**Background**

A small battery-pack assembler builds modules of prismatic cells in changing batches. It needs an inline laser welding cell: pallets enter at one end, the busbars are welded to the cells' poles, and the pallets leave at the other end. A builder of special machines will make 20 cells a year. Its sheet laser takes blanks up to 1,500 mm wide, and its mill can finish a bar up to 1,300 mm long.

**Goals**

- Weld 2 mm busbars anywhere in an area 900 mm along the line by 550 mm across it, on modules up to 300 mm tall. The first module has eight cells of 52 x 148 x 175 mm.
- Step between joints 100 mm apart in 0.5 s.
- Press each busbar onto its pole with at least 50 N, though busbar heights vary by ±1.5 mm.
- Carry 35 kg of welding tooling.
- Carry pallets of up to 150 kg.
- Give a clear way in, at least 1,000 x 1,100 mm, at front and rear.
- Provide start, stop and mains sockets on both the infeed and the outfeed side.

**Constraints**

- Pallets must be 560 mm long and 678 mm wide, to suit the rest of the plant, and travel with their underside 775 mm above the floor. Longer ones will follow for larger packs.
- Installed size: at most 7.2 m long, 2.7 m deep with doors stowed, and 2.9 m high.
- Mass: at most 2,400 kg. Delivered in sections no longer than 2.7 m and rolled into place.
- The floor may be 15 mm out of level.
- Supply: 380 V three-phase, 15 kW; air at 6 bar.
- Indoor use, with weld fume removed at the joint.
- Electrical equipment to IEC 60204-1. No laser light may reach people beside the machine (IEC 60825-4).

# The design

## What the welding task asks of the machine

- A 100 mm step in 0.5 s needs 4 x 0.1 / 0.5² = 1.6 m/s² and a peak of 0.4 m/s.
- The tooling weighs 35 x 9.81 = 343 N.
- A full pallet and about 22 kg of lifting parts weigh (150 + 22) x 9.81 = 1,690 N.

## Bringing the beam to every pole

1. **The head moves and the module stands still.** A fixed scanner loses. Its mirrors turn the beam 14° each way, so a 900 mm field needs a focal length near 1,840 mm, and the scanner would end up above the 2.9 m limit. Moving the pallet also loses: 150 kg would need 900 mm of travel beyond its own length, which cuts the conveyor in two. A three-axis gantry moves about 69 kg along the line.

2. **Two welded stands carry the gantry, 2,100 mm apart.** Legs are 100 x 100 x 5 S235 tube and beams 100 x 80 x 5. A stand is 1.8 m long, too long for the mill, so the 12 mm beds stay unfaced and shim packs level the linear units. Holes of 16 mm on M12 screws let the stands be set parallel.

3. **The bridge is two aluminium bars screwed into one.** With 680 N in the middle, the 200 x 30 plate alone sags about 4 mm. A 180 x 30 rib on 26 M8 screws brings this to about 0.5 mm, if the joint does not slip. The bridge is dowelled to the left table only. On the right, 11 mm holes let it find its place.

4. **All three gantry axes use 750 W servos of 2.4 Nm on ball screws.** With 90% efficiency, a lead of 20 gives 2π x 2.4 x 0.9 / 0.02 = 680 N, and a lead of 10 gives twice that. Moving masses are estimates; friction and the turning parts add to the thrust needed.

| Axis | Needed | Available |
|---|---|---|
| X, 69 kg | 110 N | 675 N |
| Y, 177 kg, two motors | 283 N | 1,350 N |
| Z, 38 kg with its table, lifting | 434 N | 1,350 N |

Y has a motor on each stand, since one-sided drive would rack the bridge. Z has a brake, because its screw runs back under load. With the head's weight 385 mm in front of the X unit, each front guide block takes about 1 kN, which is light duty for size 20 rails.

## Holding a busbar down while the beam passes

5. **A sprung copper nozzle presses around the weld.** An air slide lowers it 75 mm, and it then floats 4 mm on two springs of about 8.6 N/mm, preloaded by 3 mm. The lowest busbar gets 2 x 8.6 x 3.5 = 60 N and the highest 112 N, within the slide's 160 N. A rigid foot would press with the slide's full 160 N. The 12 mm mouth limits each seam to that circle.

6. **The optics stay clear of the spatter.** The f 350 lens works 410 mm above the joint, behind an air knife. A camera and a height sensor find each pole. A printed PA12 hood with a steel spark screen draws the fume off beside the beam, about 155 mm above the joint.

## Stopping a pallet in the same place each time

7. **A lift takes the pallet off the rollers.** On the rollers it has 1 mm of play on each side. On the lift, two pins enter 16 mm bushes. One is round, 15.95 mm; the other is a 15.85 mm blade, so it does not fight the first. A second pair, further out, is for longer pallets. The pins' noses catch a pallet 5 mm out of place. An 80 mm cylinder gives 5,027 mm² x 0.6 MPa = 3.0 kN; 2.0 kN is counted on. The pallet rises 33 mm. On the rollers a full one sags about 3 mm and would strike pins 2 mm below it, so the lowered pins stand 7 mm below.

8. **Short stub rollers flank the lift.** They end 286 mm from the line's middle, so the 500 mm wide lift plate passes between them.

9. **The conveyor has three driven sections.** One 6.4 m frame would break the 2.7 m delivery limit, so two 2,000 mm wings bolt to a 2,400 mm cell. Rollers stand 180.8 mm apart, which suits 19 links of 06B chain. The gap at a joint is 211 mm, and a 560 mm pallet still rests on two rollers. Each 34 Nm gearmotor pulls its first chain with 34 / 0.0304 = 1.1 kN. The inverters are set to allow no more than 34 Nm: at the motors' 68 Nm peak, the plates that hold them would have little or no margin against yield in twist. A finger could reach the chains from the line's middle, so sheet guards close them off from deck to rail cover, 3 mm clear of each roller. The lower half is welded to the deck and the upper half to the rail cover, so that a roller still lifts out.

## A base and cabin that can be delivered

10. **The base is welded from 60 mm square tube.** A 50 mm steel plate of the same outline would weigh 2.0 t alone. The tube frame also houses the laser, computer and controls. Levelling feet take up the floor's error, and castors hang 3 mm clear once the feet are set.

11. **The cabin is 40 mm tube under 1.5 mm sheet.** Deck and side walls are each cut in two, to suit the 1,500 mm laser table. Each 1,200 mm doorway has two folding leaves. A one-piece door would stand open 600 mm past its column, in front of the wing.

## Lines that follow three axes

12. Cables, air and cooling water run through three energy chains. The fibre and the fume hose do not: they rise from the head to spring balancers and hang in loops, and the fibre keeps a 200 mm bend radius. Cooling water climbs at the rear, away from the controls.

13. Three emergency stops and two door switches feed a safety relay. It drops the drives, brake, valves and laser interlock. The main switch sits in its own case outside the rear.

## Making 20 a year

- Frames: sawn S235 tube, drilled in jigs, welded, powder coated.
- Skins, decks and brackets: laser cut, folded where needed. Edges are broken before coating.
- Linear-unit troughs and conveyor rails: sawn from 6063 extrusions. Each trough has its rail seats and ends milled in one setting; the longest is 1,300 mm.
- Tables, bearing blocks and head plates: milled 6061.
- Bridge bars: 2,260 and 1,900 mm, too long for the mill. They must be bought ready milled, or the X unit shimmed like the Y units; this is to be settled before release.
- Roller sleeves: turned acetal.
- Pallet: routed phenolic laminate with acetal nests.
- Bought: servos, screws, guides, bearings, rollers, gearmotors, cylinders, scanner, lens, laser, computer, fume filter, controls, chains, hinges and feet.

## Building and servicing it

1. Weld and coat the base; fit grommets, castors and feet.
2. Fit the middle conveyor, vent panels, controls and lift.
3. Bolt down the stands; build and shim the Y units.
4. Add bridge, X unit, saddle, Z unit and head.
5. Lower the cabin over the gantry, bolt it down and hang the doors.
6. Close the base, attach the wings, wire and test.

For service, the front vent panels fold down, the base's rear covers come off without disturbing the supply glands, and the wings have doors in front and a screwed cover behind.

## Check against the brief

The model that follows doesn't yet have two changes asked for below, the fume filter's move and the tunnels' shutters; both hold up its release.

- Weld area: met; 495 mm or more each way along the line, 305 mm or more across.
- Module height 300 mm: met; the head then works 18 mm above its datum, with 60 mm available.
- Step time: met on thrust; settling to be tested. The nozzle's full 75 mm lift takes 0.375 s each way at 200 mm/s, so a shorter one that overlaps the step has to be worked out. The head is estimated to nod at about 33 Hz.
- Hold-down force: met by calculation, 60 N at the lowest busbar.
- Tooling of 35 kg: met; lifting it with the Z table takes 434 N of the Z axis's 1,350 N.
- Pallets of 150 kg: the lift has 2,000 N for 1,690 N. The short rollers are to be load tested: 370 N at 165 mm bends their 15 mm spindles to about 185 MPa. So is the laminate pallet: at 7 GPa it sags about 2 mm over the lowered pins and the spindles bend 1 mm more, which leaves 4 mm of the 7 mm above them.
- Ride height 775 mm and pallet width: met. Longer pallets have their own pins and are to be tested.
- Ways in: met at the front, 1,168 mm wide and over 1,230 mm high. **Missed at the rear:** the doorway is as large, but the fume filter stands 70 mm behind it and leaves about 950 mm of height above itself. The filter must move into the base, where 438 mm of height is free for its 340, and the fibre and hose loops, now down to 1,500 mm in that doorway, must hang clear of it. Their routes and the filter's cooling have to be worked out.
- Start, stop and sockets on both sides: met; each wing has a start button, an emergency stop and two mains sockets.
- Size: met; about 6.41 m long, 2.41 m deep with the keyboard tray down, 2.63 m high.
- Mass: estimated at 1.8 to 2.1 t; to be weighed.
- Delivery sections: met; 2.4 m at most, each on its own castors.
- Floor error: met; the feet can extend about 45 mm.
- Supply: met for air. Power isn't shown: 15 kW draws 23 A through a 40 A breaker, but motors, computer, filter and power supplies are rated at 4.8 kW and the sockets at 2.2 kW, which leaves 8.0 kW for the laser. Its maker must state its draw; if that is higher, some loads must be locked out while it fires. Nitrogen and the laser's chiller, with its power, must be provided on site; the buyer has yet to agree.
- IEC 60204-1: to be tested.
- Fume removal and weld quality: to be tested.
- Laser light: **missed as delivered.** Pallets need open tunnels, which leaves light-tight guarding to each site. Instead, each tunnel must get a light-tight shutter that the laser's interlock proves shut before it fires. Its seal round rails and rollers has to be worked out, and it slows each pallet change. How long the 1.5 mm sheet and 4 mm window panes withstand a stray 3 kW beam isn't shown either, and must be worked out and tested.

One more weak spot remains. At its full 600 mm/s the long X screw turns at 1,800 rpm, close to whirling; the welding step needs only 1,200 rpm. Before release, the screw's whirling speed must be worked out or the drive limited to 400 mm/s.

design.py (build123d, millimetres) builds the pieces and their assembly, and ends with product, the parts list, where each made piece names the folder of its shop programs. Its other words: bodies: what moves as one, the first standing still; joins: how the copies of a body hold; joints: a tree, each at 0 in the pose drawn; stops: copies that meet at the end of a range; couples: gears, screws, belts and cables; springs: their two ends; cables: drawn only; order: each copy with the way it comes from, and how far; show: about six seconds of the product at work; yearly: how many are made in a year; spec: the ratings, loads, sizes and flows of such a product; drives: what moves each axis; tools: tool points with their payload. Part 1 of 7:

FILE: design.py
"""Inline laser welding cell for battery modules: a three-axis gantry in a cabin, over a roller conveyor with two wings."""
import math
from collections import defaultdict
from types import SimpleNamespace as Sizes

from build123d import *


UP, DOWN, RIGHT, LEFT, BACK, FRONT = (0, 0, 1), (0, 0, -1), (1, 0, 0), (-1, 0, 0), (0, 1, 0), (0, -1, 0)
BOTH = (-1, 1)


def span(size, middle=0):
    return middle - size / 2, middle + size / 2


def grid(xs, ys):
    return [(x, y) for x in xs for y in ys]


def circle_of(diameter, angles=(45, 135, 225, 315)):
    return [(diameter / 2 * math.cos(math.radians(a)), diameter / 2 * math.sin(math.radians(a))) for a in angles]


def across(points):
    return [(y, x) for x, y in points]


def shifted(points, dx, dy):
    return [(x + dx, y + dy) for x, y in points]


# Metric screws: pitch, tap drill, clearance hole, counterbore, heads and key
PITCH = {3: 0.5, 4: 0.7, 5: 0.8, 6: 1, 8: 1.25, 10: 1.5, 12: 1.75, 16: 2}
CORE = {3: 2.5, 4: 3.3, 5: 4.2, 6: 5, 8: 6.8, 10: 8.5, 12: 10.2, 16: 14}
CLEAR = {3: 3.4, 4: 4.5, 5: 5.5, 6: 6.6, 8: 9, 10: 11, 12: 13.5}
SINK = {4: 8.5, 5: 9.5, 6: 11, 8: 14.5, 10: 17.5}
CAP_HEAD = {3: (5.5, 2.5), 4: (7, 3), 5: (8.5, 4), 6: (10, 5), 8: (13, 6), 10: (16, 8), 12: (18, 10)}
BUTTON_HEAD = {4: (7.6, 2.5), 5: (9.5, 3), 6: (10.5, 4)}
SUNK_HEAD = 2.24  # diameters, ISO 10642
DOWEL, DOWEL_L, DOWEL_PRESS, DOWEL_SLIP = 6, 20, 5.98, 6.03
SMALL_DOWEL, SMALL_DOWEL_L, SMALL_PRESS, SMALL_SLIP = 4, 12, 3.98, 4.03
DIAMOND = Sizes(shank=6.01, shank_l=11.5, neck=5, neck_l=1.3, head=5.99, land=1, width=4)  # diamond pin: shank 6 m6, head 6 g6
SLOT_TRAVEL = 2  # in long sheets, for the scatter of a row of screws
SHEET_EDGE_BREAK = 0.3  # on all laser-cut metal edges, tumbled or brushed before coating; drawn square
WASHER = {8: (8.4, 16, 1.6), 12: (13, 24, 2.5)}  # ISO 7089
LEAD_IN = 0.4

# Base of the cell
CELL_W, CELL_D = 2400, 2150
FRAME_Z, DECK_Z = 115, 680
TUBE, TUBE_WALL, LIGHT_WALL = 60, 4, 3
SKIN, FLOOR_T, DECK_T, NUT_PLATE_T = 1.5, 2, 5, 10
SILL_Z = FRAME_Z + TUBE
FLOOR_Z = SILL_Z + FLOOR_T
BASE_POST = DECK_Z - DECK_T - TUBE - SILL_Z
LOW_Z, BASE_MID_Z, HIGH_Z = FRAME_Z + TUBE / 2, SILL_Z + BASE_POST / 2, DECK_Z - DECK_T - TUBE / 2
EDGE_X = (CELL_W - TUBE) / 2
CROSS_L = CELL_D - 2 * TUBE
LOWER_CROSS_X = (-600, 0, 600)
UPPER_CROSS_X = (-EDGE_X, -970, -250, 250, 970, EDGE_X)
DECK_SEAM = 1400  # two plates, for the laser's table
BAY_W, BAY_X = EDGE_X - TUBE, EDGE_X / 2
SIDE_BAY = (CROSS_L - TUBE) / 2
TRAY_DEEP, DOOR_GAP = 25, 2.5
PIVOT_IN, PIVOT_BACK, PIVOT_HOLE, PIVOT_SHOULDER, PIVOT_THREAD = 30, 12, 8.5, 5, 14
RIVET_HOLE, RIVET_HEAD, RIVET_THREAD = 9, 1.5, (-12.5, -6)  # blind rivet nut M6, as set
WELD_NUT_PILOT = (7, 0.7)  # DIN 929 M5: the collar centres the nut in its hole
PANEL_W, PANEL_H = BAY_W - 2 * DOOR_GAP, BASE_POST - 2 * DOOR_GAP
VENT, VENT_PITCH, VENT_COUNT, VENT_ROWS, VENT_LOW = (44, 4), (60, 16), 16, 7, -178
PANEL_PULLS, PANEL_PULL, PANEL_PULL_CUT = grid(span(596), [142]), (108, 68), (76, 40)
LOCKS, LOCK_D, LOCK_FLAT, LOCK_L, KEEPER_T = grid(span(804), [176]), 19, 16, 28, 2.5
QUADRANT_X, QUADRANT_R, QUADRANT_W, QUADRANT_T, QUADRANT_HOOK, PANEL_OPENS = span(1070), 400, 25, 4, (385, 432), 80  # stays of the vent panels
REAR_COVER, REAR_COVER_X, REAR_COVER_SCREWS = (830, 490), 435, grid((-380, 0, 380), span(470))
GLAND_PLATE, GLAND_PLATE_X, GLAND_PLATE_SCREWS = (296, 490), 1000, grid(span(240), span(470))  # stay on when the covers come off
FAN, FAN_DEEP, FAN_AT, FAN_SCREWS = 120, 38, (0, 100), grid(span(105), span(105))
INLETS, GLAND, MAINS_GLAND, MAINS_D = grid(span(70), [-160]), 25, 32, 20  # the mains cable is 5 x 10 mm2
MAIN_SWITCH, MAIN_SWITCH_AT = (100, 130, 80), (0, 610 - BASE_MID_Z)  # handle over 600 from the floor, IEC 60204-1
MAINS_IN, MAINS_OUT, MAIN_SWITCH_SCREWS = (0, -MAIN_SWITCH[1] / 2, 45), [(0, -40)], grid(span(76), (-55, -10))
TIE_Y, TIE_ACCESS, TIE_WAY, NIPPLE_L = (480, 1140), 22, 26, 120  # bolts and cable way between base and wings
FLOOR_WAY, FLOOR_WAY_D, WING_WAY_D = 1060, 60, 30

# Feet and castors
PAD_T, PAD_X, PAD_Y = 12, (-30, 190), (-65, 35)
PAD_Z = FRAME_Z - PAD_T
FOOT_IN, FOOT_D, MIDDLE_FOOT_X = 70, 80, -45
CASTOR_AT, CASTOR_BOLTS, CASTOR_H, CASTOR_WHEEL, CASTOR_TREAD, CASTOR_TRAIL = (145, -15), grid(span(70), span(60)), 100, 75, 38, 26

# Wings
WING_L, LINE_W, LINE_FRONT = 2000, 1060, 280
WING_X, LINE_Y = (CELL_W + WING_L) / 2, LINE_FRONT + LINE_W / 2
WING_TUBE, WING_WALL, WING_TOP_T = 50, 2, 1.5
WING_POST = DECK_Z - TUBE - SILL_Z
WING_MID_Z, WING_HIGH_Z = SILL_Z + WING_POST / 2, DECK_Z - WING_TOP_T - WING_TUBE / 2
WING_POST_X = (-975, -475, 475, 975)
WING_CROSS_L = LINE_W - 2 * TUBE
WING_DOOR = (446, WING_POST - 2 * DOOR_GAP)
WING_DOORS = ((-725, 1), (-225, 1), (225, -1), (725, -1))  # middle, and the side of the pull
DOOR_PIVOT_X = WING_DOOR[0] / 2 - PIVOT_IN
DOOR_PULL_X, DOOR_PULL, DOOR_PULL_CUT = 185, (50, 112), (28, 88)
MAGNET_X, MAGNET_SCREWS = 160, grid(span(40), [40])
SOCKET, SOCKET_X, SOCKET_Z, SOCKET_SCREWS, SOCKET_PLATE_SCREWS = 86, span(106), 65, span(60), grid(span(222), span(114))
WING_COVER_SCREWS = grid((-900, -300, 300, 900), span(475))
STATION, STATION_X, STATION_EARS, STATION_BUTTONS, LID_SCREWS = (112, 72, 58), (-2965, 2868), span(130), span(44), grid(span(96), span(56))
STATION_SEAM, STATION_GLAND, STATION_INLET, LEGEND_T = 32, 12, (STATION[0] / 2, 0, 12), 1
STATION_WALL, STATION_SCREWS = 3.5, ((-30, 26), (30, -26))
SOCKET_SEAT, SOCKET_CAP = 3, 8.2
STATION_PLATE_T, SOCKET_PLATE_T, BACK_BOX, BACK_BOX_DEEP = 5, 4, 76, 30

# Conveyor: pallets run toward +x, and each wing has a stop at its far end
RAIL_W, RAIL_H = 40, 118
RAIL_WALL, RAIL_INNER, RAIL_TOP, RAIL_SOLE, RAIL_BOSS = 3, 6, 8, 10, (16, 24)
SLOT_Z, SLOT, SLOT_LIP, SLOT_ROOM, SLOT_DEEP = (39, 79), 8, 4.5, 14.5, 12.2  # slot 8 of the 40 series
RAIL_SCREW_Y, END_GUARD_W, END_GUARD_SCREWS = 15, 110, grid([RAIL_W / 2], (RAIL_SOLE / 2, RAIL_H - RAIL_TOP / 2))
COVER_W, COVER_T, COVER_IN, COVER_SCREW_Y = 174, 3, 6, (14, 28)
CHAIN_GUARD_Y, CHAIN_GUARD_PLAY = END_GUARD_W + SKIN, 3  # from the rail's outer face, in line with the end guard's edge
WING_RAIL_SCREWS, CELL_RAIL_SCREWS = (-815, -272, 272, 815), (-910, -640, -310, -190, 190, 310, 640, 910)
ROLLER_PITCH, ROLLER_Z, ROLLER_D = 180.8, 740, 50  # 19 chain pitches, less the slack
ROLLER_END = LINE_W / 2 - RAIL_W
WING_ROLLERS, CELL_ROLLERS = [ROLLER_PITCH * k for k in range(-5, 6)], [ROLLER_PITCH * k for k in range(-6, 7)]
WING_STUBS, CELL_STUBS = WING_ROLLERS[-2:-1], CELL_ROLLERS[2:-2]
SPINDLE_D, SPINDLE_END, SPINDLE_HOLE, STUB_THREAD = 15, 12, 12.2, 15
SLEEVE_D, SLEEVE_FLANGE, SLEEVE_FLANGE_T, SLEEVE_L, STUB_SLEEVE_L, SLEEVE_Y, SLEEVE_BORE = 70, 84, 15, 125, 65, 355, 50.2
SLEEVE_SCREWS, SET_SCREW_L, DOG_D, DOG_L = (30, 68, 106), 12, 4, 3  # ISO 4028 M6
CHAIN_PITCH, CHAIN_ROLLER, TEETH, CHAIN_ROWS = 9.525, 6.35, 20, (438, 460)  # ISO 606 06B-1
SPROCKET_D = CHAIN_PITCH / math.sin(math.pi / TEETH)
GEARMOTOR_Z, GEARMOTOR_FACE, GEARMOTOR_BOLTS = ROLLER_Z - ROLLER_PITCH, 425, grid(span(80), span(80))
MOTOR_PLATE_T, STOP_BEARER = 6, (100, 6)

# Pallet lift, stops and pallet
LIFT_PLATE, LIFT_TOP, LIFT_STROKE = (980, 500, 15), 755, 50  # the lowered pins clear a full pallet's sag
LIFT_BASE, LIFT_BASE_SCREWS = (430, 210, 15), grid(span(200), span(170))
LIFT_RODS, LIFT_ROD_D, LIFT_ROD_L = grid(span(360), span(140)), 20, 190
BUSH_D, BUSH_ACCESS, BUSH_SCREWS = 32, 10, circle_of(43)  # LMF20L ball bush
LIFT_BUSH_SCREWS = [point for place in LIFT_RODS for point in shifted(BUSH_SCREWS, *place)]
RAM_SIDE, RAM_L, RAM_OUT, RAM_SCREWS = 95.5, 104, 10, grid(span(72), span(72))  # ISO 21287, bore 80
LIFT_NOSE, LIFT_SPACER_D = LIFT_TOP - LIFT_PLATE[2] - DECK_Z - RAM_OUT, 30
LIFT_PINS, LIFT_PADS, LIFT_PAD_H = ((-240, -230), (240, 200)), grid(span(380), span(460)), 3  # the pins take a pallet one way round only
OUTER_PINS = ((-420, 230), (420, -200))  # for the long pallets of larger packs, which have holes over the inner pins and a slot for the stop
PIN_D, PIN_H, PIN_NOSE, PIN_SHANK, PIN_SEAT = 15.95, 13, (4, 6), 9.53, 9.5
BLADE_PIN_D, BLADE_PIN_W, BLADE_PIN_COLLAR = 15.85, 5, 2  # the second pin is relieved toward the first
PALLET = (560, 678, 15)
PALLET_Z = ROLLER_Z + SLEEVE_D / 2
PALLET_BUSH, PALLET_BUSH_SEAT = (16, 22.04), 22
CELLS, CELL_SIZE, POLE_Y, BUSBAR_T = 8, (52, 148, 175), 50, 2
MODULE_L = CELLS * CELL_SIZE[0] + 40
NEST, NEST_SCREWS, NEST_LEAD, NEST_SLOPE = (80, 30, 40), span(50), 10, 30
STOP_AT, STOP_ROD, STOP_SCREWS, STOP_STROKE = (PALLET[0] / 2 + 10.2, 0), 20, grid([0], span(70)), 30
# The first eye slows the rollers to a creep, the second sees the pallet within 2 of the stop; the lift rises only while both see it.
PALLET_EYES, PALLET_EYE_SCREWS = grid((90, PALLET[0] / 2 - 2), [-268]), grid(span(44), [0])
GATE_X, GATE_EYE_X = 850, -37
PALLET_X = GATE_X - WING_X - STOP_AT[0]  # it waits at the infeed's stop
INFILL_X, INFILL, INFILL_T, INFILL_SCREWS = 590, (170, 490, 65), 4, grid([0], span(530))

# Gantry stands
STAND_X, LEG_Y, LEG, LEG_WALL, BEAM_H, STAND_TOP = 1050, (210, 1880), 100, 5, 80, 1247
STAND_FOOT, STAND_BOLTS, STAND_HOLE = (180, 116, 15), grid(span(144), span(80)), 16  # wide holes, to set the two stands parallel
LEG_Z = DECK_Z + 2 * STAND_FOOT[2]
LEG_CAP_T, GUSSET, GUSSET_T = 3, 90, 8
BEAM_L = LEG_Y[1] - LEG_Y[0] - LEG
BED_W, BED_T, BED_OVER = 150, 12, 40
SHIM, SHIM_T, SHIM_SLOT = 50, 1, 13  # packs under each screw, made up until both Y units lie level
Y_BASE_Z = STAND_TOP + BED_T + SHIM_T

# Linear units: x runs along the trough from the motor's end, z rises from its base
AXIS_Z, WALL_H, WALL_T, SLAB_TOP, TABLE_TOP, LEDGE = 41, 73, 9, 76, 92, 20
STRIP_Z, STRIP_T, STRIP_SCREWS = 79, 10, span(30)
FIXED_T, IDLE_T, MOUNT_L = 25, 15, 75
IDLE_SHOULDER, IDLE_PRESS = 2, 0.02  # the screw floats in the far bearing
SERVO, SERVO_SPIGOT, SERVO_SHAFT, SERVO_FLANGE, SERVO_BOLTS = 80, 70, 19, 10, circle_of(90)  # 80 mm servo flange
SERVO_L, BRAKE_SERVO_L = 130, 170
COUPLING_SCREWS = grid([14], (24, 55))
RETAINER_T, RETAINER_BORE, RETAINER_SCREWS = 6, 25, circle_of(50)
RETAINER_PILOT, PILOT_PLAY = 3, 0.03  # the retainer centres in the bearing seat, and the motor mount on its rim
SEAT_STOCK, SHOULDER_H = 1, 3  # both rail seats, their shoulders and both ends of a trough are milled in one set-up
BEARING_NIP, SENSOR_TIP = 0.3, -WALL_T - 3  # the retainer stands off the block, so that it clamps the thrust bearings
NUT_BLOCK_X, NUT_BLOCK_SCREWS, NUT_FLANGE_T = (-15, 25), (-5, 15), 10
GUIDE_PITCH, FIX_Y, SENSOR_Z, BUFFER_Z, BUFFER_L = 60, span(44), 35, 60, 30
WIDE = Sizes(name="Wide", w=170, floor=14, strip=100, table=220, pocket=62, rail_y=50, block_x=70,
             guide=20, rail_h=17.5, waist=14.6, bolt=5, rail_sink=8.5, block=(77.5, 44, 30), steel=50.5, block_bolts=(36, 32), block_thread=6,
             screw=20, lead=20, nut=(39, 47), flange=(62, 46), nut_bolts=circle_of(50, (30, 150, 210, 330)), nut_block=76, nut_screw_y=31,
             fixed=(15, 32, 9), idle=(15, 32, 9), groove=14.3, drive_end=12, retainer="Bearing retainer")
NARROW = Sizes(name="Narrow", w=140, floor=12, strip=70, table=200, pocket=72, rail_y=40, block_x=68,
               guide=15, rail_h=15, waist=11, bolt=4, rail_sink=5.3, block=(61.4, 34, 28), steel=39.4, block_bolts=(26, 26), block_thread=5,
               screw=16, lead=10, nut=(28, 57), flange=(48, 40), nut_bolts=circle_of(38), nut_block=62, nut_screw_y=24,
               fixed=(12, 28, 8), idle=(10, 26, 8), groove=9.6, drive_end=10, retainer="Narrow retainer")
Y_UNIT = Sizes(name="Y", size=WIDE, length=1020, table=840, reach=(170, 870), fixings=(60, 360, 660, 960), motor="Servo")
X_UNIT = Sizes(name="X", size=WIDE, length=1300, table=600, reach=(150, 1150), fixings=(60, 450, 850, 1240), motor="Servo")
Z_UNIT = Sizes(name="Z", size=NARROW, length=740, table=260, reach=(200, 600), fixings=(260, 400, 510, 680), motor="Brake servo")
Y_START, X_START, Z_START = 630, -620, 2030

# Bridge and saddle
BRIDGE, RIB = (2260, 200, 30), (1900, 180, 30)
RIB_SCREWS = grid([155 * k for k in range(-6, 7)], span(140))  # two rows make plate and rib twist as one section
FLOAT_HOLE = 11  # the bridge is dowelled to the left table, and finds its place on the right one
BRIDGE_Y = Y_START + Y_UNIT.table
BRIDGE_Z = Y_BASE_Z + TABLE_TOP
BRIDGE_TOP = BRIDGE_Z + BRIDGE[2]
HOOD_X, HOOD_SCREWS, HOOD_WINDOW = (-855, X_START - FIXED_T - 1), (-825, -675), (-785, 72, 100, 14)
SADDLE_X = X_START + X_UNIT.table
SADDLE_Z = BRIDGE_TOP + TABLE_TOP
PLATE_T = 20
SADDLE_W, SADDLE_Y = 220, (-118, 82)
UPRIGHT_Z, UPRIGHT_SCREWS = (1330, 1800), (-30, 0, 30)
BRACE_X, BRACE_T, BRACE_FOOT, BRACE_HEAD = span(100), 12, 150, 50
BRACE_FOOT_SCREWS, BRACE_FACE_SCREWS, BRACE_HEAD_SCREWS = (30, 115), (70, 190), (12, 36)
Z_BASE_Y = BRIDGE_Y + SADDLE_Y[0] - PLATE_T

LINK_H, LINK_SIDE, CHAIN_TAB, CHAIN_TAB_T, CHAIN_SCREWS = 44, 6, 40, 4, span(24)
X_CHAIN = Sizes(pitch=48, radius=78, bend=5, width=72, moving=9, fixed=7)
Y_CHAIN = Sizes(pitch=48, radius=78, bend=5, width=72, moving=2, fixed=9)
Z_CHAIN = Sizes(pitch=42, radius=55, bend=4, width=52, moving=5, fixed=6)
TROUGH, TROUGH_T, TROUGH_SCREWS, TROUGH_ANCHORS = (1380, 80, 20), 2, (-665, 0, 665), (84, 134)
X_TRAY_X, X_TRAY_Z, POST_W, POST_T = -250, 1575, 50, 4
X_TRAY_Y = BRIDGE_Y + BRIDGE[1] / 2 + TROUGH[1] / 2
X_CHAIN_Z = X_TRAY_Z + TROUGH_T + 0.5 + LINK_H / 2 + X_CHAIN.radius
CHAIN_ARM_T = 5
BRACE_H = X_CHAIN_Z + X_CHAIN.radius - LINK_H / 2 - CHAIN_ARM_T - SADDLE_Z - PLATE_T
Y_TRAY_X, Y_TRAY_Y, Y_CHAIN_SCREW = 900, 1130, 80
Y_CHAIN_Z = BRIDGE_TOP + LINK_H / 2 - Y_CHAIN.radius
Y_TRAY_Z = Y_CHAIN_Z - Y_CHAIN.radius - LINK_H / 2 - 0.5 - TROUGH_T
TRAY_ARM_L, TRAY_ARM_WALL = 140, 4
ANCHOR_ARM_T, ANCHOR_ARM_Z, ANCHOR_ARM_SCREWS = 6, (1740, 1798), grid(span(76), (1750, 1788))

# Head, in the cell's x and z
HEAD_Z = Z_START - Z_UNIT.table
HEAD_BACK = Z_BASE_Y - TABLE_TOP
HEAD_FACE = HEAD_BACK - PLATE_T
HEAD_PLATE_X, HEAD_PLATE_Z = (-110, 80), (1565, 1860)
BEAM_X, BEAM_Y, MIRROR_Z = -45, 1085, 1670
SCANNER_X, SCANNER_Y, SCANNER_Z = (-104, 80), (1000, 1170), (1590, 1758)
SCANNER_SCREWS = grid((-92, 10), (1018, 1156))
LENS_D, LENS_Z, LENS_THREAD = 124, (1518, 1573), 85  # M85 x 1
SHELF_X, SHELF_Y, SHELF_T, SHELF_SCREWS = (-240, 80), (1005, HEAD_FACE), 15, (-95, -60, 20, 60)
SHELF_Z = SCANNER_Z[0] - SHELF_T
KNEE_X, KNEE, KNEE_FOOT_SCREW, KNEE_FACE_SCREWS = (-78, 40), (46, 80, 22), -35, (25, 62)
FIBRE_X, FIBRE_LOCK, FIBRE_SEAT, FIBRE_TOP, COLLIMATOR_SCREWS = -143, 1856, 1885, 2040, grid(span(64), span(40))
ARM_Y, ARM_TOP, ARM_LOW, ARM_Z, ARM_KNEE, ARM_SCREWS = 1110, (-239, -167), (-217, -105), 1250, 1375, (-222, -184)
SLIDE_X, SLIDE_SCREWS, SLIDE_STROKE, SLIDE_FACE = (-150, -100), grid([-138], (1275, 1350)), 75, -88
SLIDE_OBLONG = 5  # such slides are sold with one round and one oblong dowel hole, in the body and in the table
KNIFE_L, KNIFE_SCREWS = 120, grid([-180], (1485, 1510))
ARM_DOWELS, SLIDE_DOWELS, FINGER_DOWELS = (-232, -174), grid([-138], (1290, 1335)), grid(span(28), [1255])  # keep the nozzle on the beam's axis
FINGER_T, FINGER_W, FINGER_Z, FINGER_TOE = 4, 44, (1222, 1300), -66
FINGER_SCREWS, CARRIER_SCREWS = grid(span(24), [1280]), grid([-73], span(24))
CARRIER_X, CARRIER_W, CARRIER_T, CARRIER_BORE = (-85, -15), 80, 10, 42
POST_Y, POST_L, NOZZLE_FLOAT = span(58), 20, 4
NOZZLE = Sizes(flange=76, flange_t=5, collar=46, liner=41, rim=28, cone=12, tip=20, mouth=12, taper=18, port=10.5)
NOZZLE_Z = FINGER_Z[0] - CARRIER_T - POST_L
SPRING = Sizes(wire=1.2, outer=9, coils=5, free=18, fitted=POST_L - NOZZLE.flange_t)
BLADE_X, BLADE_Y, BLADE_TIP, BLADE_SCREWS, FUME_SCREWS = (-42, -30), (1165, HEAD_FACE - 2), 1184, (1182, 1204), grid((1193, 1209), [1355])
FUME_X, FUME_Y, FUME_Z, FUME_WALL = (-60, 140), (1180, 1235), (1283, 1335), 2.5
FUME_MOUTH, FUME_MOUTH_AT, FUME_THROAT = (80, 40), (BEAM_X, 1135, 1263), 90
FUME_ELBOW = ((62, 140), (1180, 1292), (1248, 1335))
SCREEN_W, SCREEN_LIP, SCREEN_SLOT, SCREEN_HOLE, SCREEN_SCREWS = 114, 22, (2, 28), 5, grid(span(100, BEAM_X), [FUME_MOUTH_AT[2]])
HOSE_AT, HOSE_D, HOSE_BORE, HOSE_RIB, HOSE_RIBS, HOSE_CLIPS = (95, 1270), 44, 36, 16, 47, (1880, 2015, 2070)
HOSE_TOP = FUME_Z[1] + HOSE_RIBS * HOSE_RIB
MAST_X, MAST_T, MAST_Z, MAST_ARM, MAST_SCREWS = (46, 70), 6, (1722, 2085), (180, 1757), grid([58], (1740, 1845))
Z_CHAIN_X, Z_CHAIN_SCREW = 150, 1740
CAMERA_X, CAMERA_PLATE, CAMERA_PLATE_X, CAMERA_PLATE_T, LIGHT_Z = 85, 1120, (20, 115), 3, 1385
CAMERA_SCREWS, GAUGE_SCREWS = grid(span(20, CAMERA_X), [1512]), grid([31], (1425, 1475))
LIGHT_SCREWS, CAMERA_PLATE_SCREWS = grid(span(24, CAMERA_X), [1142]), grid((40, 66), [1142])

# Fibre and hose are fast on the head and slide through nothing: each goes to a spring balancer, and on in a hanging loop to a hanger under the roof
FIBRE_D, FIBRE_BEND, HOSE_BEND, FIBRE_HANGER, HOSE_HANGER = 12, 200, 140, 25, 42
FIBRE_LOOP_Y, HOSE_LOOP_Y, LOOP_LOW, BALANCERS, BALANCER_DROP = 1980, 1760, 1500, ((60, 2030), (200, 1850)), 120
BOW_Z, BOW_T, BOW_W, BOW_KNEE, BOW_FOOT = FIBRE_TOP + FIBRE_BEND, 8, 35, 50, 1775
BOW_SCREWS, BOW_CLIPS = grid([HEAD_BACK - PLATE_T / 2], (1790, 1840)), grid((1265, 1390), [BOW_Z])

# Cabin
ROOF_Z, CHAMFER, CORNICE = 2360, 40, 100
OPENING_W, OPENING_TOP = 1200, 2005
BAR, BAR_WALL, TAPPED_WALL, LINTEL_DEEP = 40, 2, 4, 60
BAR_TOP = ROOF_Z - SKIN - BAR
HANGER_Z = BAR_TOP - 1  # on the flange of a weld stud
CORNER_X, JAMB_X, BAR_Y = CELL_W / 2 - SKIN - BAR / 2, (OPENING_W + BAR) / 2, SKIN + BAR / 2
COLUMN_X = (OPENING_W / 2, CELL_W / 2 - SKIN)
TUNNEL_Y, TUNNEL_TOP, WAIST_Z = (LINE_FRONT - 2, 1440), 1185, 1775
WALL_SEAM = TUNNEL_Y[1] + BAR / 2  # welded and ground flush, for the laser's table
CLEAT_X, CLEAT, CLEAT_BOLT_Y = (-900, -700, 700, 900), (40, 70, 4), 90
CONSOLE_X, GLASS_ROOM = 900, 1.2
MONITOR, MONITOR_SCREEN, MONITOR_Z, VESA = (472, 272), (466, 258), 1568, grid(span(100), span(100))  # VESA 100
PANEL_PC, PANEL_PC_CUT, PANEL_PC_SCREEN, PANEL_PC_Z = (270, 216), (258, 202), (218, 124), 1260
BUTTON_Z, BUTTON_X = 1050, [CONSOLE_X + 70 * (k - 3.5) for k in range(8)]
BUTTON_HOLE, SMALL_HOLE = 22.3, 16.2  # IEC 60947-5-1
SIDE_BUTTON = (150, 785)
NICHE, NICHE_Z, NICHE_DEEP, TRAY_MAGNET_AT = (432, 178), 847, 48, (-200, 74)
KEY_TRAY, KEY_PIVOT, KEY_HEEL = (427, 171, 38), 18, 14
BEACON_AT, ROOF_CAP_AT, BUZZER_AT = (-1105, 140), (1090, 140), (690, 250)
LEAF, LEAF_Z, STILE, LEAF_GAP = (594, 1317), 684, (20, 30), 2  # leaves 6 at the free edge, so that a kinked door still shuts
LEAF_T = SKIN + STILE[1]
# The shut leaves lap a rebate on all four sides, and a meeting strip covers the fold: no straight ray gets out
REBATE_Y, SILL_REBATE, JAMB_REBATE, REBATE_SCREW = LEAF_T + 1, (25, 12), (16, 3), (-450, 42)
MEETING_X, MEETING_OVER, INSIDE_REBATE = (LEAF[0] - 10, LEAF[0] + 16), 14, 14.5
WINDOW_R = 35
WINDOWS = (((96, 1216), (446, 1216), (96, 323)), ((484, 1013), (484, 113), (129, 113)))
PANE_X, PANE_T, CLAMP, CLAMP_T, CLAMP_SCREWS = (46, 532), 4, 20, 2, (90, 289, 488)
LEAF_PULL_AT, LEAF_PULL, LEAF_PULL_CUT = (551, 663), (54, 140), (30, 108)
HINGE_Z, KNUCKLE, KNUCKLE_L, HINGE_FLAG = (107, 661, 1215), 12, 35, 20
CATCH_X, CATCH_SCREWS = (0, 545), grid(span(60), [42])
SWITCH_X, SWITCH_BACK = 465, 9
SILL_SCREWS = [REBATE_SCREW] + [point for x in CATCH_X for point in shifted(CATCH_SCREWS, x, 0)]
LINTEL_SCREWS = SILL_SCREWS + shifted(CATCH_SCREWS, SWITCH_X, SWITCH_BACK)

# Controls in the base: place on the plate; width, height and depth
CONTROL_X, CONTROL_Y, CONTROL_TOP, CONTROL_T, CONTROL_FEET = (80, 1100), 330, 610, 4, grid((140, 520, 1040), [360])
STAY_SCREWS, STAY_T = grid(UPPER_CROSS_X[3:5], [598]), 5
CONTROL_SLOT_Z, CONTROL_SLOTS = 350, (265, 590, 915)
CONTROLS = {
    "Servo drive": (grid((140, 220, 300, 380), [485]), (55, 160, 170)),
    "Inverter": (grid((480, 570, 660), [485]), (70, 140, 130)),
    "Brake relay": ([(720, 485)], (22, 90, 100)),
    "Control supply": ([(790, 485)], (60, 125, 125)),
    "Scanner supply": ([(860, 485)], (50, 125, 110)),
    "Contactor": (grid((925, 980), [485]), (45, 80, 90)),
    "Main breaker": ([(1045, 485)], (54, 85, 75)),
    "Motion controller": ([(220, 245)], (200, 90, 85)),
    "Safety relay": ([(352, 245)], (45, 90, 115)),
    "Socket breaker": ([(403, 245)], (36, 85, 75)),
    "Terminal strip": ([(540, 245)], (200, 50, 50)),
    "Drive strip": ([(705, 245)], (120, 50, 50)),
    "Valve bank": ([(860, 245)], (160, 70, 60)),
    "Air regulator": ([(1020, 245)], (55, 90, 60)),
}
EAR, EAR_T, CASE_FLANGE = 14, 4, 3
PANEL_EARTH, DOOR_EARTH, CABIN_EARTH_X, WING_EARTH_Y = (0, -30), (140, -60), 660, 90  # earth studs
LASER_AT, LASER = (-480, 1600), (440, 760, 180)
COMPUTER_AT, COMPUTER = (-330, 330), (330, 380, 175)
FILTER_AT, FILTER = (60, 1880), (460, 400, 340)


# Features that many pieces share; each works on the part being built
CUT = Mode.SUBTRACT
ON_END = (Align.CENTER, Align.CENTER, Align.MIN)


def at_x(x, points):
    return [(x, y, z) for y, z in points]


def at_y(y, points):
    return [(x, y, z) for x, z in points]


def at_z(z, points):
    return [(x, y, z) for x, y in points]


def facing(point, way):
    return Plane(point, x_dir=UP if abs(way[0]) > 0.5 else RIGHT, z_dir=way).location


def block(xs, ys, zs, mode=Mode.ADD):
    with Locations((min(xs), min(ys), min(zs))):
        Box(max(xs) - min(xs), max(ys) - min(ys), max(zs) - min(zs), align=Align.MIN, mode=mode)


def slab(xs, ys, zs, radius, mode=Mode.ADD, plane=Plane.XY):
    with BuildSketch(plane.offset(min(zs))) as outline:
        with Locations((sum(xs) / 2, sum(ys) / 2)):
            RectangleRounded(max(xs) - min(xs), max(ys) - min(ys), radius)
    extrude(outline.sketch, max(zs) - min(zs), dir=plane.z_dir, mode=mode)


def prism(plane, corners, extent, mode=Mode.ADD, rounded=()):
    with BuildSketch(plane.offset(min(extent))) as outline:
        Polygon(*corners, align=None)
        for corner, radius in rounded:
            fillet(outline.vertices().sort_by_distance((*corner, 0))[0], radius)
    extrude(outline.sketch, max(extent) - min(extent), dir=plane.z_dir, mode=mode)


def turned(profile, mode=Mode.ADD, at=Location()):
    """A profile of (radius, height), revolved about the z axis of `at`."""
    with BuildSketch(Plane(at * Plane.XZ.location)) as half:
        Polygon(*profile, align=None)
    revolve(half.sketch, axis=at.z_axis, mode=mode)


def rods(points, way, diameter, length, mode=Mode.ADD):
    with Locations(*[facing(p, way) for p in points]):
        Cylinder(diameter / 2, length, align=ON_END, mode=mode)


def hexagon(point, way, flats, length, mode=Mode.ADD):
    with BuildSketch(Plane(facing(point, way))) as outline:
        RegularPolygon(flats / 2, 6, major_radius=False)
    extrude(outline.sketch, length, dir=way, mode=mode)


def drill(points, way, diameter, depth):
    rods(points, way, diameter, depth, CUT)


def screw_slots(points, thread, thickness):
    """Clearance slots along x, in a sheet that lies on z = 0; the screws' heads cover them."""
    with BuildSketch() as slots:
        with Locations(*points):
            SlotCenterToCenter(SLOT_TRAVEL, CLEAR[thread])
    extrude(slots.sketch, thickness, dir=UP, mode=CUT)


def seat(points, way, diameter, depth):
    """A bore with its lead-in."""
    for point in points:
        turned([(0, 0), (diameter / 2 + LEAD_IN, 0), (diameter / 2, LEAD_IN), (diameter / 2, depth), (0, depth)], CUT, facing(point, way))


def counterbore(points, way, thread, depth, sink):
    drill(points, way, CLEAR[thread], depth)
    drill(points, way, SINK[thread], sink)


def countersink(points, way, thread, depth):
    head, hole = SUNK_HEAD * thread / 2, CLEAR[thread] / 2
    for point in points:
        turned([(0, 0), (head, 0), (hole, head - hole), (hole, depth), (0, depth)], CUT, facing(point, way))


def blind(points, way, diameter, depth, pilot, further):
    for point in points:
        turned([(0, 0), (diameter / 2, 0), (diameter / 2, depth), (pilot / 2, depth), (pilot / 2, depth + further), (0, depth + further + 0.3 * pilot)], CUT, facing(point, way))


def tap_blind(points, way, thread, depth):
    blind(points, way, thread, depth, CORE[thread], 3 * PITCH[thread])


def ream_blind(points, way):
    """For half of a dowel's length."""
    radius, depth = DOWEL_PRESS / 2, DOWEL_L / 2 + 2
    for point in points:
        turned([(0, 0), (radius, 0), (radius, depth), (0, depth + 0.3 * DOWEL)], CUT, facing(point, way))


def folded(plane, path, thickness, extent):
    """Sheet that lies to the left of `path`, bent at each corner with one thickness as its inside radius."""
    ways = [(Vector(*b) - Vector(*a)).normalized() for a, b in zip(path, path[1:])]
    other, rounded = [], []
    for point, before, after in zip(path, ways[:1] + ways, ways + ways[-1:]):
        mitre = (before + after) * (thickness / (1 + before.dot(after)))
        other.append((point[0] - mitre.Y, point[1] + mitre.X))
        turn = before.cross(after).Z
        if abs(turn) > 1e-6:
            outside, inside = (point, other[-1]) if turn > 0 else (other[-1], point)
            rounded += [(outside, 2 * thickness), (inside, thickness)]
    prism(plane, [*path, *other[::-1]], extent, rounded=rounded)


def pan(width, height, deep):
    """A sheet with four flanges: its face lies on z = 0 and the flanges point down."""
    for plane, over, along in ((Plane.XZ, width, height), (Plane.YZ, height, width)):
        folded(plane, [(over / 2, -deep), (over / 2, 0), (-over / 2, 0), (-over / 2, -deep)], SKIN, span(along - 4 * SKIN))


def tube(plane, width, height, wall, extent):
    slab(span(width), span(height), extent, wall, plane=plane)
    prism(plane, [(a * (width / 2 - wall), b * (height / 2 - wall)) for a, b in ((-1, -1), (1, -1), (1, 1), (-1, 1))], extent, CUT)


def ring(bore, outside, zs):
    turned([(bore / 2, zs[0]), (outside / 2, zs[0]), (outside / 2, zs[1]), (bore / 2, zs[1])])


def chain_slot(x, y, thickness):
    slab(span(80, x), span(24, y + CHAIN_ROWS[1]), (0, thickness), 5, CUT)


def case_feet(at, size):
    return shifted(grid(span(size[0] + 24), span(size[1] - 80)), *at)


# Base of the cell
def make_base_front_rail():
    with BuildPart() as rail:
        tube(Plane.YZ, TUBE, TUBE, TUBE_WALL, span(CELL_W))
        for side in BOTH:  # for the panels' catches; in the lower rail they only vent the tube
            drill(at_z(-TUBE / 2, shifted(MAGNET_SCREWS, side * BAY_X, -TUBE / 2)), UP, 4, TUBE_WALL)
    return rail.part


def make_base_rear_rail():
    with BuildPart() as rail:
        tube(Plane.YZ, TUBE, TUBE, TUBE_WALL, span(CELL_W))
        for middle, screws in ((REAR_COVER_X, REAR_COVER_SCREWS), (GLAND_PLATE_X, GLAND_PLATE_SCREWS)):
            drill([(side * middle + x, TUBE / 2, z + (BASE_POST + TUBE) / 2) for side in BOTH for x, z in screws if z < 0], FRONT, 4, TUBE_WALL)
    return rail.part


def make_base_cross_tube():
    with BuildPart() as cross:
        tube(Plane.ZX, TUBE, TUBE, LIGHT_WALL, span(CROSS_L))
    return cross.part


def tie_holes(size, wall, middle):
    """Bolts join the walls at +x of two tubes; the holes opposite let in key and socket."""
    bolts = [(y - middle, 0) for y in TIE_Y]
    drill(at_x(size / 2, bolts), LEFT, CLEAR[8], wall)
    drill(at_x(-size / 2, bolts), RIGHT, TIE_ACCESS, wall)
    drill([(size / 2, LINE_Y - middle, 0)], LEFT, TIE_WAY, size)


def make_base_side_tube():
    with BuildPart() as side:
        tube(Plane.ZX, TUBE, TUBE, TUBE_WALL, span(CROSS_L))
        tie_holes(TUBE, TUBE_WALL, CELL_D / 2)
    return side.part


def make_base_post():
    with BuildPart() as post:
        tube(Plane.XY, TUBE, TUBE, LIGHT_WALL, span(BASE_POST))
    return post.part


PANEL_PIVOT = PANEL_H / 2 - PIVOT_IN


def make_base_corner_post():
    with BuildPart() as post:
        tube(Plane.XY, TUBE, TUBE, TUBE_WALL, span(BASE_POST))
        drill(at_x(TUBE / 2, grid([PIVOT_BACK - TUBE / 2], span(2 * PANEL_PIVOT))), LEFT, RIVET_HOLE, TUBE_WALL)
    return post.part


def make_base_middle_post():
    with BuildPart() as post:
        tube(Plane.XY, TUBE, TUBE, TUBE_WALL, span(BASE_POST))
        drill([(TUBE / 2, PIVOT_BACK - TUBE / 2, -PANEL_PIVOT)], LEFT, RIVET_HOLE, TUBE)
    return post.part


def make_tube_cap():
    with BuildPart() as cap:
        slab(span(TUBE - 2 * TUBE_WALL - 0.2), span(TUBE - 2 * TUBE_WALL - 0.2), (-FLOOR_T, 0), 2)
    return cap.part


def floor_sheet(side):
    block((side, side * (EDGE_X - TUBE / 4)), span(CROSS_L + TUBE / 2, CELL_D / 2), (0, FLOOR_T))
    with Locations(*grid((0, side * EDGE_X), span(CELL_D - TUBE, CELL_D / 2)), (side * EDGE_X, CELL_D / 2)):
        Box(TUBE + 2, TUBE + 2, TUBE, mode=CUT)
    drill([(side * FLOOR_WAY, LINE_Y, 0)], UP, FLOOR_WAY_D, FLOOR_T)


def make_left_floor():
    with BuildPart() as floor:
        floor_sheet(-1)
        drill(at_z(0, case_feet(LASER_AT, LASER) + case_feet(COMPUTER_AT, COMPUTER)), UP, WELD_NUT_PILOT[0], FLOOR_T)
    return floor.part


def make_right_floor():
    with BuildPart() as floor:
        floor_sheet(1)
        drill(at_z(0, CONTROL_FEET), UP, WELD_NUT_PILOT[0], FLOOR_T)
    return floor.part


# Sealed ways through the deck: both stands, console, stop, and at the rear, away from the controls, fibre and cooling water
DECK_WAYS = GANTRY_WAY, LEFT_WAY, CONSOLE_WAY, STOP_WAY, REAR_WAY = (Y_TRAY_X, 200), (-Y_TRAY_X, 200), (780, 170), (400, 640), (JAMB_X + FIBRE_BEND, FIBRE_LOOP_Y)
WAY_D, WAY_SEALS = 76, ("Gantry way seal", "Left way seal", "Console way seal", "Stop way seal", "Rear way seal")


def make_front_deck():
    with BuildPart() as deck:
        block(span(CELL_W), (0, DECK_SEAM), (0, DECK_T))
        slab(span(RAM_SIDE + 15), span(RAM_SIDE + 15, LINE_Y), (0, DECK_T), 5, CUT)
        drill(at_z(0, shifted(LIFT_RODS, 0, LINE_Y)), UP, BUSH_D + 8, DECK_T)
        drill(at_z(0, shifted(LIFT_BASE_SCREWS, 0, LINE_Y) + grid(CLEAT_X, [CLEAT_BOLT_Y])), UP, CLEAR[8], DECK_T)
        screw_slots(grid(CELL_RAIL_SCREWS, span(LINE_W - 2 * RAIL_SCREW_Y, LINE_Y)), 6, DECK_T)
        drill(at_z(0, shifted(STOP_SCREWS, STOP_AT[0], LINE_Y + STOP_AT[1])), UP, CLEAR[6], DECK_T)
        for x, y in PALLET_EYES:
            drill(at_z(0, shifted(PALLET_EYE_SCREWS, x, LINE_Y + y)), UP, 4, DECK_T)
        chain_slot(CELL_ROLLERS[0], LINE_Y, DECK_T)
        for side in BOTH:
            drill(at_z(0, shifted(INFILL_SCREWS, side * INFILL_X, LINE_Y)), UP, 5, DECK_T)
            drill(at_z(0, shifted(STAND_BOLTS, side * STAND_X, LEG_Y[0])), UP, CLEAR[12], DECK_T)
        drill(at_z(0, SILL_SCREWS), UP, 4, DECK_T)
        drill(at_z(0, DECK_WAYS[:-1]), UP, WAY_D, DECK_T)
    return deck.part


def make_rear_deck():
    with BuildPart() as deck:
        block(span(CELL_W), (DECK_SEAM, CELL_D), (0, DECK_T))
        drill(at_z(0, grid(CLEAT_X, [CELL_D - CLEAT_BOLT_Y])), UP, CLEAR[8], DECK_T)
        drill(at_z(0, case_feet(FILTER_AT, FILTER)), UP, 5, DECK_T)
        for side in BOTH:
            drill(at_z(0, shifted(STAND_BOLTS, side * STAND_X, LEG_Y[1])), UP, CLEAR[12], DECK_T)
        drill([(-x, CELL_D - y, 0) for x, y in SILL_SCREWS], UP, 4, DECK_T)
        drill(at_z(0, [REAR_WAY]), UP, WAY_D, DECK_T)
    return deck.part


def make_nut_plate():
    with BuildPart() as plate:
        slab(span(34), span(34), (-NUT_PLATE_T, 0), 3)
        drill([(0, 0, 0)], DOWN, 8, NUT_PLATE_T)
    return plate.part


def make_stop_nut_bar():
    with BuildPart() as bar:
        slab((-16, 9), span(94), (-NUT_PLATE_T, 0), 3)
        drill(at_z(0, STOP_SCREWS), DOWN, 6, NUT_PLATE_T)
    return bar.part


def vents(count, rows, low):
    with BuildSketch() as slots:
        for row in range(rows):
            with Locations((0, low + row * VENT_PITCH[1])):
                with GridLocations(VENT_PITCH[0], 0, count - row % 2, 1):
                    SlotOverall(*VENT)
    extrude(slots.sketch, SKIN, both=True, mode=CUT)


def make_vent_panel():
    with BuildPart() as panel:
        pan(PANEL_W, PANEL_H, TRAY_DEEP)
        vents(VENT_COUNT, VENT_ROWS, VENT_LOW)
        with BuildSketch():
            with Locations(*LOCKS):
                Circle(LOCK_D / 2 + 0.15)
                Rectangle(LOCK_FLAT + 0.3, 2 * LOCK_D, mode=Mode.INTERSECT)
            with Locations(*PANEL_PULLS):
                Rectangle(*PANEL_PULL_CUT)
        extrude(amount=-SKIN, mode=CUT)
        drill([(-PANEL_W / 2, -PANEL_PIVOT, -PIVOT_BACK)], RIGHT, PIVOT_HOLE, PANEL_W)
    return panel.part


def make_panel_stay():
    """A quadrant about the panel's pivot; its hook lands behind the top rail."""
    with BuildPart() as stay:
        with BuildSketch(Plane.YZ):
            Circle(QUADRANT_R)
            Circle(QUADRANT_R - QUADRANT_W, mode=CUT)
            with Locations(Rot(0, 0, -PANEL_OPENS) * Pos(TUBE - PIVOT_BACK, QUADRANT_HOOK[0])):
                Rectangle(2 * QUADRANT_W, QUADRANT_HOOK[1] - QUADRANT_HOOK[0], align=Align.MIN)
            with Locations((SKIN - PIVOT_BACK, 0)):
                Rectangle(2 * QUADRANT_R, 2 * QUADRANT_R, align=Align.MIN, mode=Mode.INTERSECT)
        extrude(amount=QUADRANT_T / 2, both=True)
    return stay.part


def make_lock_keeper():
    with BuildPart() as keeper:
        block(span(40), (-20, 0), (-KEEPER_T, 0))
    return keeper.part


def make_base_side_panel():
    with BuildPart() as panel:
        pan(SIDE_BAY - 3, BASE_POST, TRAY_DEEP)
    return panel.part


def rear_sheet(size, screws):
    slab(span(size[0]), span(size[1]), (0, SKIN), 5)
    drill(at_z(0, screws), UP, CLEAR[4], SKIN)


def make_base_rear_cover():
    with BuildPart() as cover:
        rear_sheet(REAR_COVER, REAR_COVER_SCREWS + shifted(FAN_SCREWS, *FAN_AT))
        with BuildSketch():
            for rise in range(-48, 49, 8):
                with Locations((FAN_AT[0], FAN_AT[1] + rise)):
                    SlotOverall(round(2 * math.sqrt(56 ** 2 - rise ** 2)), 5)
        extrude(amount=SKIN, mode=CUT)
    return cover.part


def gland_plate():
    rear_sheet(GLAND_PLATE, GLAND_PLATE_SCREWS)
    drill(at_z(0, INLETS), UP, GLAND + 0.5, SKIN)


def make_water_plate():
    with BuildPart() as plate:
        gland_plate()
    return plate.part


def make_supply_cover():
    with BuildPart() as cover:
        gland_plate()
        drill(at_z(0, shifted(MAINS_OUT, *MAIN_SWITCH_AT)), UP, MAINS_GLAND + 0.5, SKIN)
        drill(at_z(0, shifted(MAIN_SWITCH_SCREWS, *MAIN_SWITCH_AT)), UP, CLEAR[4], SKIN)
    return cover.part


def make_foot_pad():
    with BuildPart() as pad:
        slab(PAD_X, PAD_Y, span(PAD_T), 6)
        drill([(0, 0, PAD_T / 2)], DOWN, 16, PAD_T)
        drill(at_z(PAD_T / 2, shifted(across(CASTOR_BOLTS), *CASTOR_AT)), DOWN, 8, PAD_T)
    return pad.part


def make_levelling_foot():
    with BuildPart() as foot:
        turned([(0, 8), (FOOT_D / 2, 8), (FOOT_D / 2, 14), (32, 22), (15, 29), (11, 34), (8, 34), (8, 159), (7, 160), (0, 160)])
        hexagon((0, 0, 34), UP, 24, 18)
    return foot.part


def make_foot_sole():
    with BuildPart() as sole:
        Cylinder(FOOT_D / 2 + 1, 8, align=ON_END)
        chamfer(sole.edges().filter_by(GeomType.CIRCLE), 1)
    return sole.part

CASTOR_AXLE = (-CASTOR_TRAIL, CASTOR_WHEEL / 2 - CASTOR_H)


def make_castor_fork():
    y, z = CASTOR_AXLE
    with BuildPart() as fork:
        slab(span(90), span(80), (-5, 0), 8)
        drill(at_z(0, CASTOR_BOLTS), DOWN, CLEAR[8], 5)
        rods([(0, 0, -5)], DOWN, 66, 11)
        prism(Plane.YZ, [(24, -16), (20, -36), (y + 9, z - 10), (y - 11, z - 10), (y - 11, z + 10), (-28, -16)], span(CASTOR_TREAD + 12))
        block(span(CASTOR_TREAD + 4), span(100), (-CASTOR_H, -20), CUT)
        rods([(-28, y, z)], RIGHT, 12, 56)
        hexagon((CASTOR_TREAD / 2 + 6, y, z), RIGHT, 17, 3)
    return fork.part


def make_castor_wheel():
    half = [(6.1, CASTOR_TREAD / 2 + 1.8), (13, CASTOR_TREAD / 2 + 1.8), (15, 12), (27, 12), (29, CASTOR_TREAD / 2), (CASTOR_WHEEL / 2 - 3, CASTOR_TREAD / 2), (CASTOR_WHEEL / 2, CASTOR_TREAD / 2 - 4)]
    with BuildPart() as wheel:
        turned(half + [(r, -z) for r, z in half[::-1]], at=facing((0, *CASTOR_AXLE), RIGHT))
    return wheel.part


def make_flush_pull(face, cut, deep):
    """A recessed pull that snaps into a cut-out in the skin."""
    with BuildPart() as pull:
        slab(span(face[0]), span(face[1]), (0, 3), 4)
        chamfer(pull.edges().group_by(Axis.Z)[-1], 1.5)
        block(span(cut[0] - 0.4), span(cut[1] - 0.4), (-deep, 0))
        for side in BOTH:
            edge = side * (cut[1] / 2 - 0.2)
            prism(Plane.YZ, [(edge, -SKIN - 0.05), (edge + side * 0.7, -SKIN - 0.05), (edge, -7)], span(12))
        block(span(cut[0] - 3.4), span(cut[1] - 3.4), (1.5 - deep, 3), CUT)
    return pull.part


def make_lock_barrel():
    with BuildPart() as barrel:
        rods([(0, 0, 0)], DOWN, LOCK_D, LOCK_L)
        block(span(LOCK_FLAT), span(LOCK_D), (-LOCK_L, 0), Mode.INTERSECT)
        turned([(0, 0), (14, 0), (14, 2), (11, 4), (0, 4)])
        drill([(0, 0, 4)], DOWN, 13.2, LOCK_L + 4)
    return barrel.part


def make_lock_cam():
    with BuildPart() as cam:
        rods([(0, 0, 4)], DOWN, 13, LOCK_L + 6)
        slab(span(16), (-9, 35), (-LOCK_L - 2.1, -LOCK_L - 0.1), 5)
        block(span(8), span(2), (-8, 4), CUT)
    return cam.part


def make_fan():
    with BuildPart() as fan:
        slab(span(FAN), span(FAN), (-FAN_DEEP, 0), 6)
        drill([(0, 0, 0)], DOWN, 115, FAN_DEEP)
        rods([(0, 0, 0)], DOWN, 54, 34)
        block(span(FAN - 2), span(6), (-4, 0))
        block(span(6), span(FAN - 2), (-4, 0))
        with Locations((0, 0, -20)):
            with PolarLocations(38, 5):
                Box(32, 34, 1.5, rotation=(40, 0, 0))
        drill(at_z(0, FAN_SCREWS), DOWN, 4.3, FAN_DEEP)
    return fan.part


def make_cable_gland(thread):
    inside, neck, body = round(thread / 3, 1), thread / 2, round(0.64 * thread)
    with BuildPart() as gland:
        turned([(inside, -10), (neck, -10), (neck, 0), (body, 0), (body, thread - 3), (neck - 0.5, thread + 5), (inside, thread + 5)])
    return gland.part


def make_conduit_nipple():
    with BuildPart() as nipple:
        hexagon((0, 0, 0), UP, 30, 5)
        rods([(0, 0, 0)], DOWN, 25, NIPPLE_L)
        drill([(0, 0, 5)], DOWN, 21, NIPPLE_L + 5)
    return nipple.part


def make_grommet(hole, sheet):
    shank, under = hole / 2 - 0.2, -sheet - 0.2
    with BuildPart() as grommet:
        turned([(shank - 1.5, under - 3), (shank - 0.5, under - 3), (shank + 0.7, under), (shank, under), (shank, 0), (shank + 4, 0), (shank + 3, 2), (shank - 1.5, 2)])
    return grommet.part


def make_way_seal(way):
    """The membrane in a deck grommet, pierced by each line that passes."""
    with BuildPart() as seal:
        Cylinder(WAY_D / 2 - 1.7, 4)
        for x, y, d in RISERS:
            if math.dist((x, y), way) < WAY_D / 2:
                drill([(x - way[0], y - way[1], -2)], UP, d, 4)
    return seal.part


# Wings: x and y from the middle of the wing
WING_PIVOTS = [x - side * DOOR_PIVOT_X for x, side in WING_DOORS]
WING_RAIL_Y = (LINE_W - TUBE) / 2


def wing_rail():
    tube(Plane.YZ, TUBE, TUBE, TUBE_WALL, span(WING_L))


def rail_screw_holes(y):
    """The side rail's screws go in through the tube's underside and bear on its top wall."""
    drill(at_z(TUBE / 2, grid(WING_RAIL_SCREWS, [y])), DOWN, CLEAR[6], TUBE_WALL)
    drill(at_z(-TUBE / 2, grid(WING_RAIL_SCREWS, [y])), UP, 12, TUBE_WALL)


def make_wing_front_sill():
    with BuildPart() as rail:
        wing_rail()
        drill(at_z(TUBE / 2, grid(WING_PIVOTS, [PIVOT_BACK - TUBE / 2])), DOWN, RIVET_HOLE, TUBE_WALL)
    return rail.part


def make_wing_front_rail():
    with BuildPart() as rail:
        wing_rail()
        drill(at_z(-TUBE / 2, grid(WING_PIVOTS, [PIVOT_BACK - TUBE / 2])), UP, RIVET_HOLE, TUBE_WALL)
        for x, side in WING_DOORS:
            drill(at_z(-TUBE / 2, shifted(MAGNET_SCREWS, x + side * MAGNET_X, -TUBE / 2)), UP, 4, TUBE_WALL)
        rail_screw_holes(RAIL_SCREW_Y - TUBE / 2)
    return rail.part


def make_wing_rear_sill():
    with BuildPart() as rail:
        wing_rail()
        drill([(x, TUBE / 2, z + (WING_POST + TUBE) / 2) for x, z in WING_COVER_SCREWS if z < 0], FRONT, 4, TUBE_WALL)
    return rail.part


def make_wing_rear_rail():
    with BuildPart() as rail:
        wing_rail()
        drill([(x, TUBE / 2, z - (WING_POST + TUBE) / 2) for x, z in WING_COVER_SCREWS if z > 0], FRONT, 4, TUBE_WALL)
        rail_screw_holes(TUBE / 2 - RAIL_SCREW_Y)
    return rail.part


def make_wing_post():
    with BuildPart() as post:
        tube(Plane.XY, WING_TUBE, WING_TUBE, WING_WALL, span(WING_POST))
    return post.part


def make_wing_cross_tube():
    with BuildPart() as cross:
        tube(Plane.ZX, WING_TUBE, WING_TUBE, WING_WALL, span(WING_CROSS_L))
    return cross.part


def make_wing_tie_tube():
    with BuildPart() as cross:
        tube(Plane.ZX, WING_TUBE, WING_TUBE, WING_WALL, span(WING_CROSS_L))
        tie_holes(WING_TUBE, WING_WALL, LINE_Y)
    return cross.part


WING_WAY = (GATE_X - 80, 70)


def make_wing_top():
    with BuildPart() as top:
        block(span(WING_L), span(WING_CROSS_L), (0, WING_TOP_T))
        chain_slot(WING_ROLLERS[0], 0, WING_TOP_T)
        drill(at_z(0, shifted(STOP_SCREWS, GATE_X, 0)), UP, CLEAR[6], WING_TOP_T)
        drill(at_z(0, shifted(across(PALLET_EYE_SCREWS), GATE_X + GATE_EYE_X, 0)), UP, CLEAR[4], WING_TOP_T)
        drill(at_z(0, [WING_WAY]), UP, WING_WAY_D, WING_TOP_T)
    return top.part


def make_stop_bearer():
    width, thickness = STOP_BEARER
    with BuildPart() as bearer:
        block(span(width), span(WING_CROSS_L), (-thickness, 0))
        drill(at_z(0, STOP_SCREWS), DOWN, 6, thickness)
        drill(at_z(0, shifted(across(PALLET_EYE_SCREWS), GATE_EYE_X, 0)), DOWN, 4, thickness)
    return bearer.part
